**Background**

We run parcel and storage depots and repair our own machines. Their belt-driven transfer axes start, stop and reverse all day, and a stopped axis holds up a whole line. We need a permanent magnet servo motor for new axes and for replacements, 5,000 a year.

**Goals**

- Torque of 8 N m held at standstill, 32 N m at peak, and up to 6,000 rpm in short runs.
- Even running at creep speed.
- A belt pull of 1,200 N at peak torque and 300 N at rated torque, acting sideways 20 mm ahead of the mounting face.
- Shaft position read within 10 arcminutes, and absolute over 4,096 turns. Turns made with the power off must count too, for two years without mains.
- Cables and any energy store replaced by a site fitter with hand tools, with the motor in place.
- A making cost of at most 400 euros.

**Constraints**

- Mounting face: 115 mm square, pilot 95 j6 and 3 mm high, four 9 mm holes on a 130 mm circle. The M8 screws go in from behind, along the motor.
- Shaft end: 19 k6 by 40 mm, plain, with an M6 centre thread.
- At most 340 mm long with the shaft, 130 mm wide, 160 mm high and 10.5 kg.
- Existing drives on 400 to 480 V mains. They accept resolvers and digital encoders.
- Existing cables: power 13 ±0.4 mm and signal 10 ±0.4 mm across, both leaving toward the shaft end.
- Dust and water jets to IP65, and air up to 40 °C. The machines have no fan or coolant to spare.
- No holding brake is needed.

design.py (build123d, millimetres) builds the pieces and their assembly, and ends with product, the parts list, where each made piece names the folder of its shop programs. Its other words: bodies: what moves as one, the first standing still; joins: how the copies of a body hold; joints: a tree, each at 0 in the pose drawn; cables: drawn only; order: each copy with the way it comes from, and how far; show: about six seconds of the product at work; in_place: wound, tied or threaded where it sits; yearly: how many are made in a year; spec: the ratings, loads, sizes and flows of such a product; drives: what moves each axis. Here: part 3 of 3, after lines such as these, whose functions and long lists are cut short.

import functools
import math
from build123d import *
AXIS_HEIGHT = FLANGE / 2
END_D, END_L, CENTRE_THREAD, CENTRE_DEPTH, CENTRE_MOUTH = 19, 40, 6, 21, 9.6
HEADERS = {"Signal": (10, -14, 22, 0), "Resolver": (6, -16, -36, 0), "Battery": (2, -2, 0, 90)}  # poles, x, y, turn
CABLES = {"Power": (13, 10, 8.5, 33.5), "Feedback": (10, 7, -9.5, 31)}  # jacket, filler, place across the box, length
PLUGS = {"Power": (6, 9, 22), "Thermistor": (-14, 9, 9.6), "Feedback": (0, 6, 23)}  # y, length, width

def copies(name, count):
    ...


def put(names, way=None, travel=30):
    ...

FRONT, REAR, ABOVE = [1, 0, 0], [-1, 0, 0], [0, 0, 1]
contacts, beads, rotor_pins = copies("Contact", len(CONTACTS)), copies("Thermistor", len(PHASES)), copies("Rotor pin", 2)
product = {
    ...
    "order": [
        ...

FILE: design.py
        {"group": "rear end", "steps": [
            put("Rear housing-1"), put(["Rear bearing inner-1", "Rear bearing outer-1"], REAR, 70), put("Bore circlip-1", REAR, 60),
            put("@rotor", FRONT, 80), put("Rear circlip-1", REAR, 60), put("Rear O-ring-1", FRONT, 220)]},
        {"group": "front end", "steps": [put("Front flange-1"), put(copies("Tie insert", 4), REAR, 10), put("Wave washer-1", REAR), put("Front O-ring-1", REAR)]},
        {"group": "board", "steps": [put("Feedback board-1"), put([f"{name} header-1" for name in HEADERS], REAR, 10)]},
        {"group": "terminals", "steps": [put(contacts), put("Terminal carrier-1", ABOVE, 15),  # it is moulded round them
                                         put("Pin strip-1", ABOVE, 15)]},
        {"group": "lid", "steps": [
            put("Box lid-1"), put("Lid gasket-1", [0, 0, -1], 10),
            *[put([f"{name} cable-1", f"{name} cable screen-1"], FRONT) for name in CABLES],
            put([f"{name} O-ring-1" for name in CABLES], FRONT),
            put("Seal plate-1", FRONT), put("Clamp jaw-1", ABOVE, 20), put("Clamp plate-1", FRONT), put(copies("Clamp screw", 2), FRONT)]},  # then the cores get their plugs and lug
        put("Housing-1"),
        put("@stator", REAR, 170),  # with the housing at 180 C
        put("Dowel-1", FRONT, 10), put("Dowel-2", REAR, 10),
        put("@rear end", REAR, 220),  # it halts 30 short, while the stator's two plugs are passed up through the window
        put("@front end", FRONT, 80),
        put(copies("Tie screw", 4), REAR, 260),  # 5 N m
        put(["Shaft seal-1", "Seal garter-1"], FRONT, 55),
        put("Resolver spacer-1", REAR, 60), put(["Resolver rotor-1", "Resolver stator-1"], REAR, 60), put("Resolver nut-1", REAR, 40),
        # Commutation is set here: direct current from U to V holds the rotor on a pole, the resolver's plug goes on the test lead,
        # and its stator is turned to electrical zero, 45 degrees at most, before the screws are run home.
        put("Clamp ring-1", REAR, 40), put(copies("Ring screw", 3), REAR, 40),
        put("@board", REAR),
        {"group": "cell", "steps": [put("Battery saddle-1"), put("Foam pad-1", FRONT, 20), put("Battery-1", FRONT, 20)]},
        put("@cell", REAR), put(copies("Board screw", 4), REAR),
        put("@terminals", ABOVE), put(copies("Carrier screw", 2), ABOVE),  # the signal plug, on its leads, drops through the rear window
        put([f"{name} plug-1" for name in HEADERS], REAR, 8),
        put(["Power plug-2", "Thermistor plug-2"], ABOVE),
        # the lid lies beside the box, on the cores' service loops, until these are connected
        put("Earth lug-1", ABOVE), put("Earth washer-1", ABOVE), put("Earth screw-1", ABOVE), put([f"{name} plug-1" for name in PLUGS], ABOVE),
        put("@lid", ABOVE), put(copies("Lid screw", 4), ABOVE),
        {"group": "cover", "steps": [put("Rear cover-1"), put("Cover O-ring-1", FRONT, 10)]},
        put("@cover", REAR), put(copies("Cover screw", 4), REAR),
        put("Rating plate-1", [0, 1, 0], 10),
    ],
    "show": [*[{"move": {"shaft": angle}, "seconds": 0.6} for angle in (90, 180, 270)],
             {"move": {"shaft": 1440}, "seconds": 2.4, "steady": True}, {"move": {"shaft": 0}, "seconds": 2}],
    "spec": {
        "size": [305, 115, 145], "grams": 8800, "volts": 400, "ip": 65,
        "mates": [["Front flange-1", "PCD 130"], ["Shaft-1", "M6"]],
        "loads": [{"joint": "shaft", "newton_metres": 32},
                  {"on": "Shaft-1", "newtons": 1200, "way": [0, 0, -1], "at": [END_L / 2, 0, AXIS_HEIGHT]}],  # a belt's pull at peak torque
    },
}
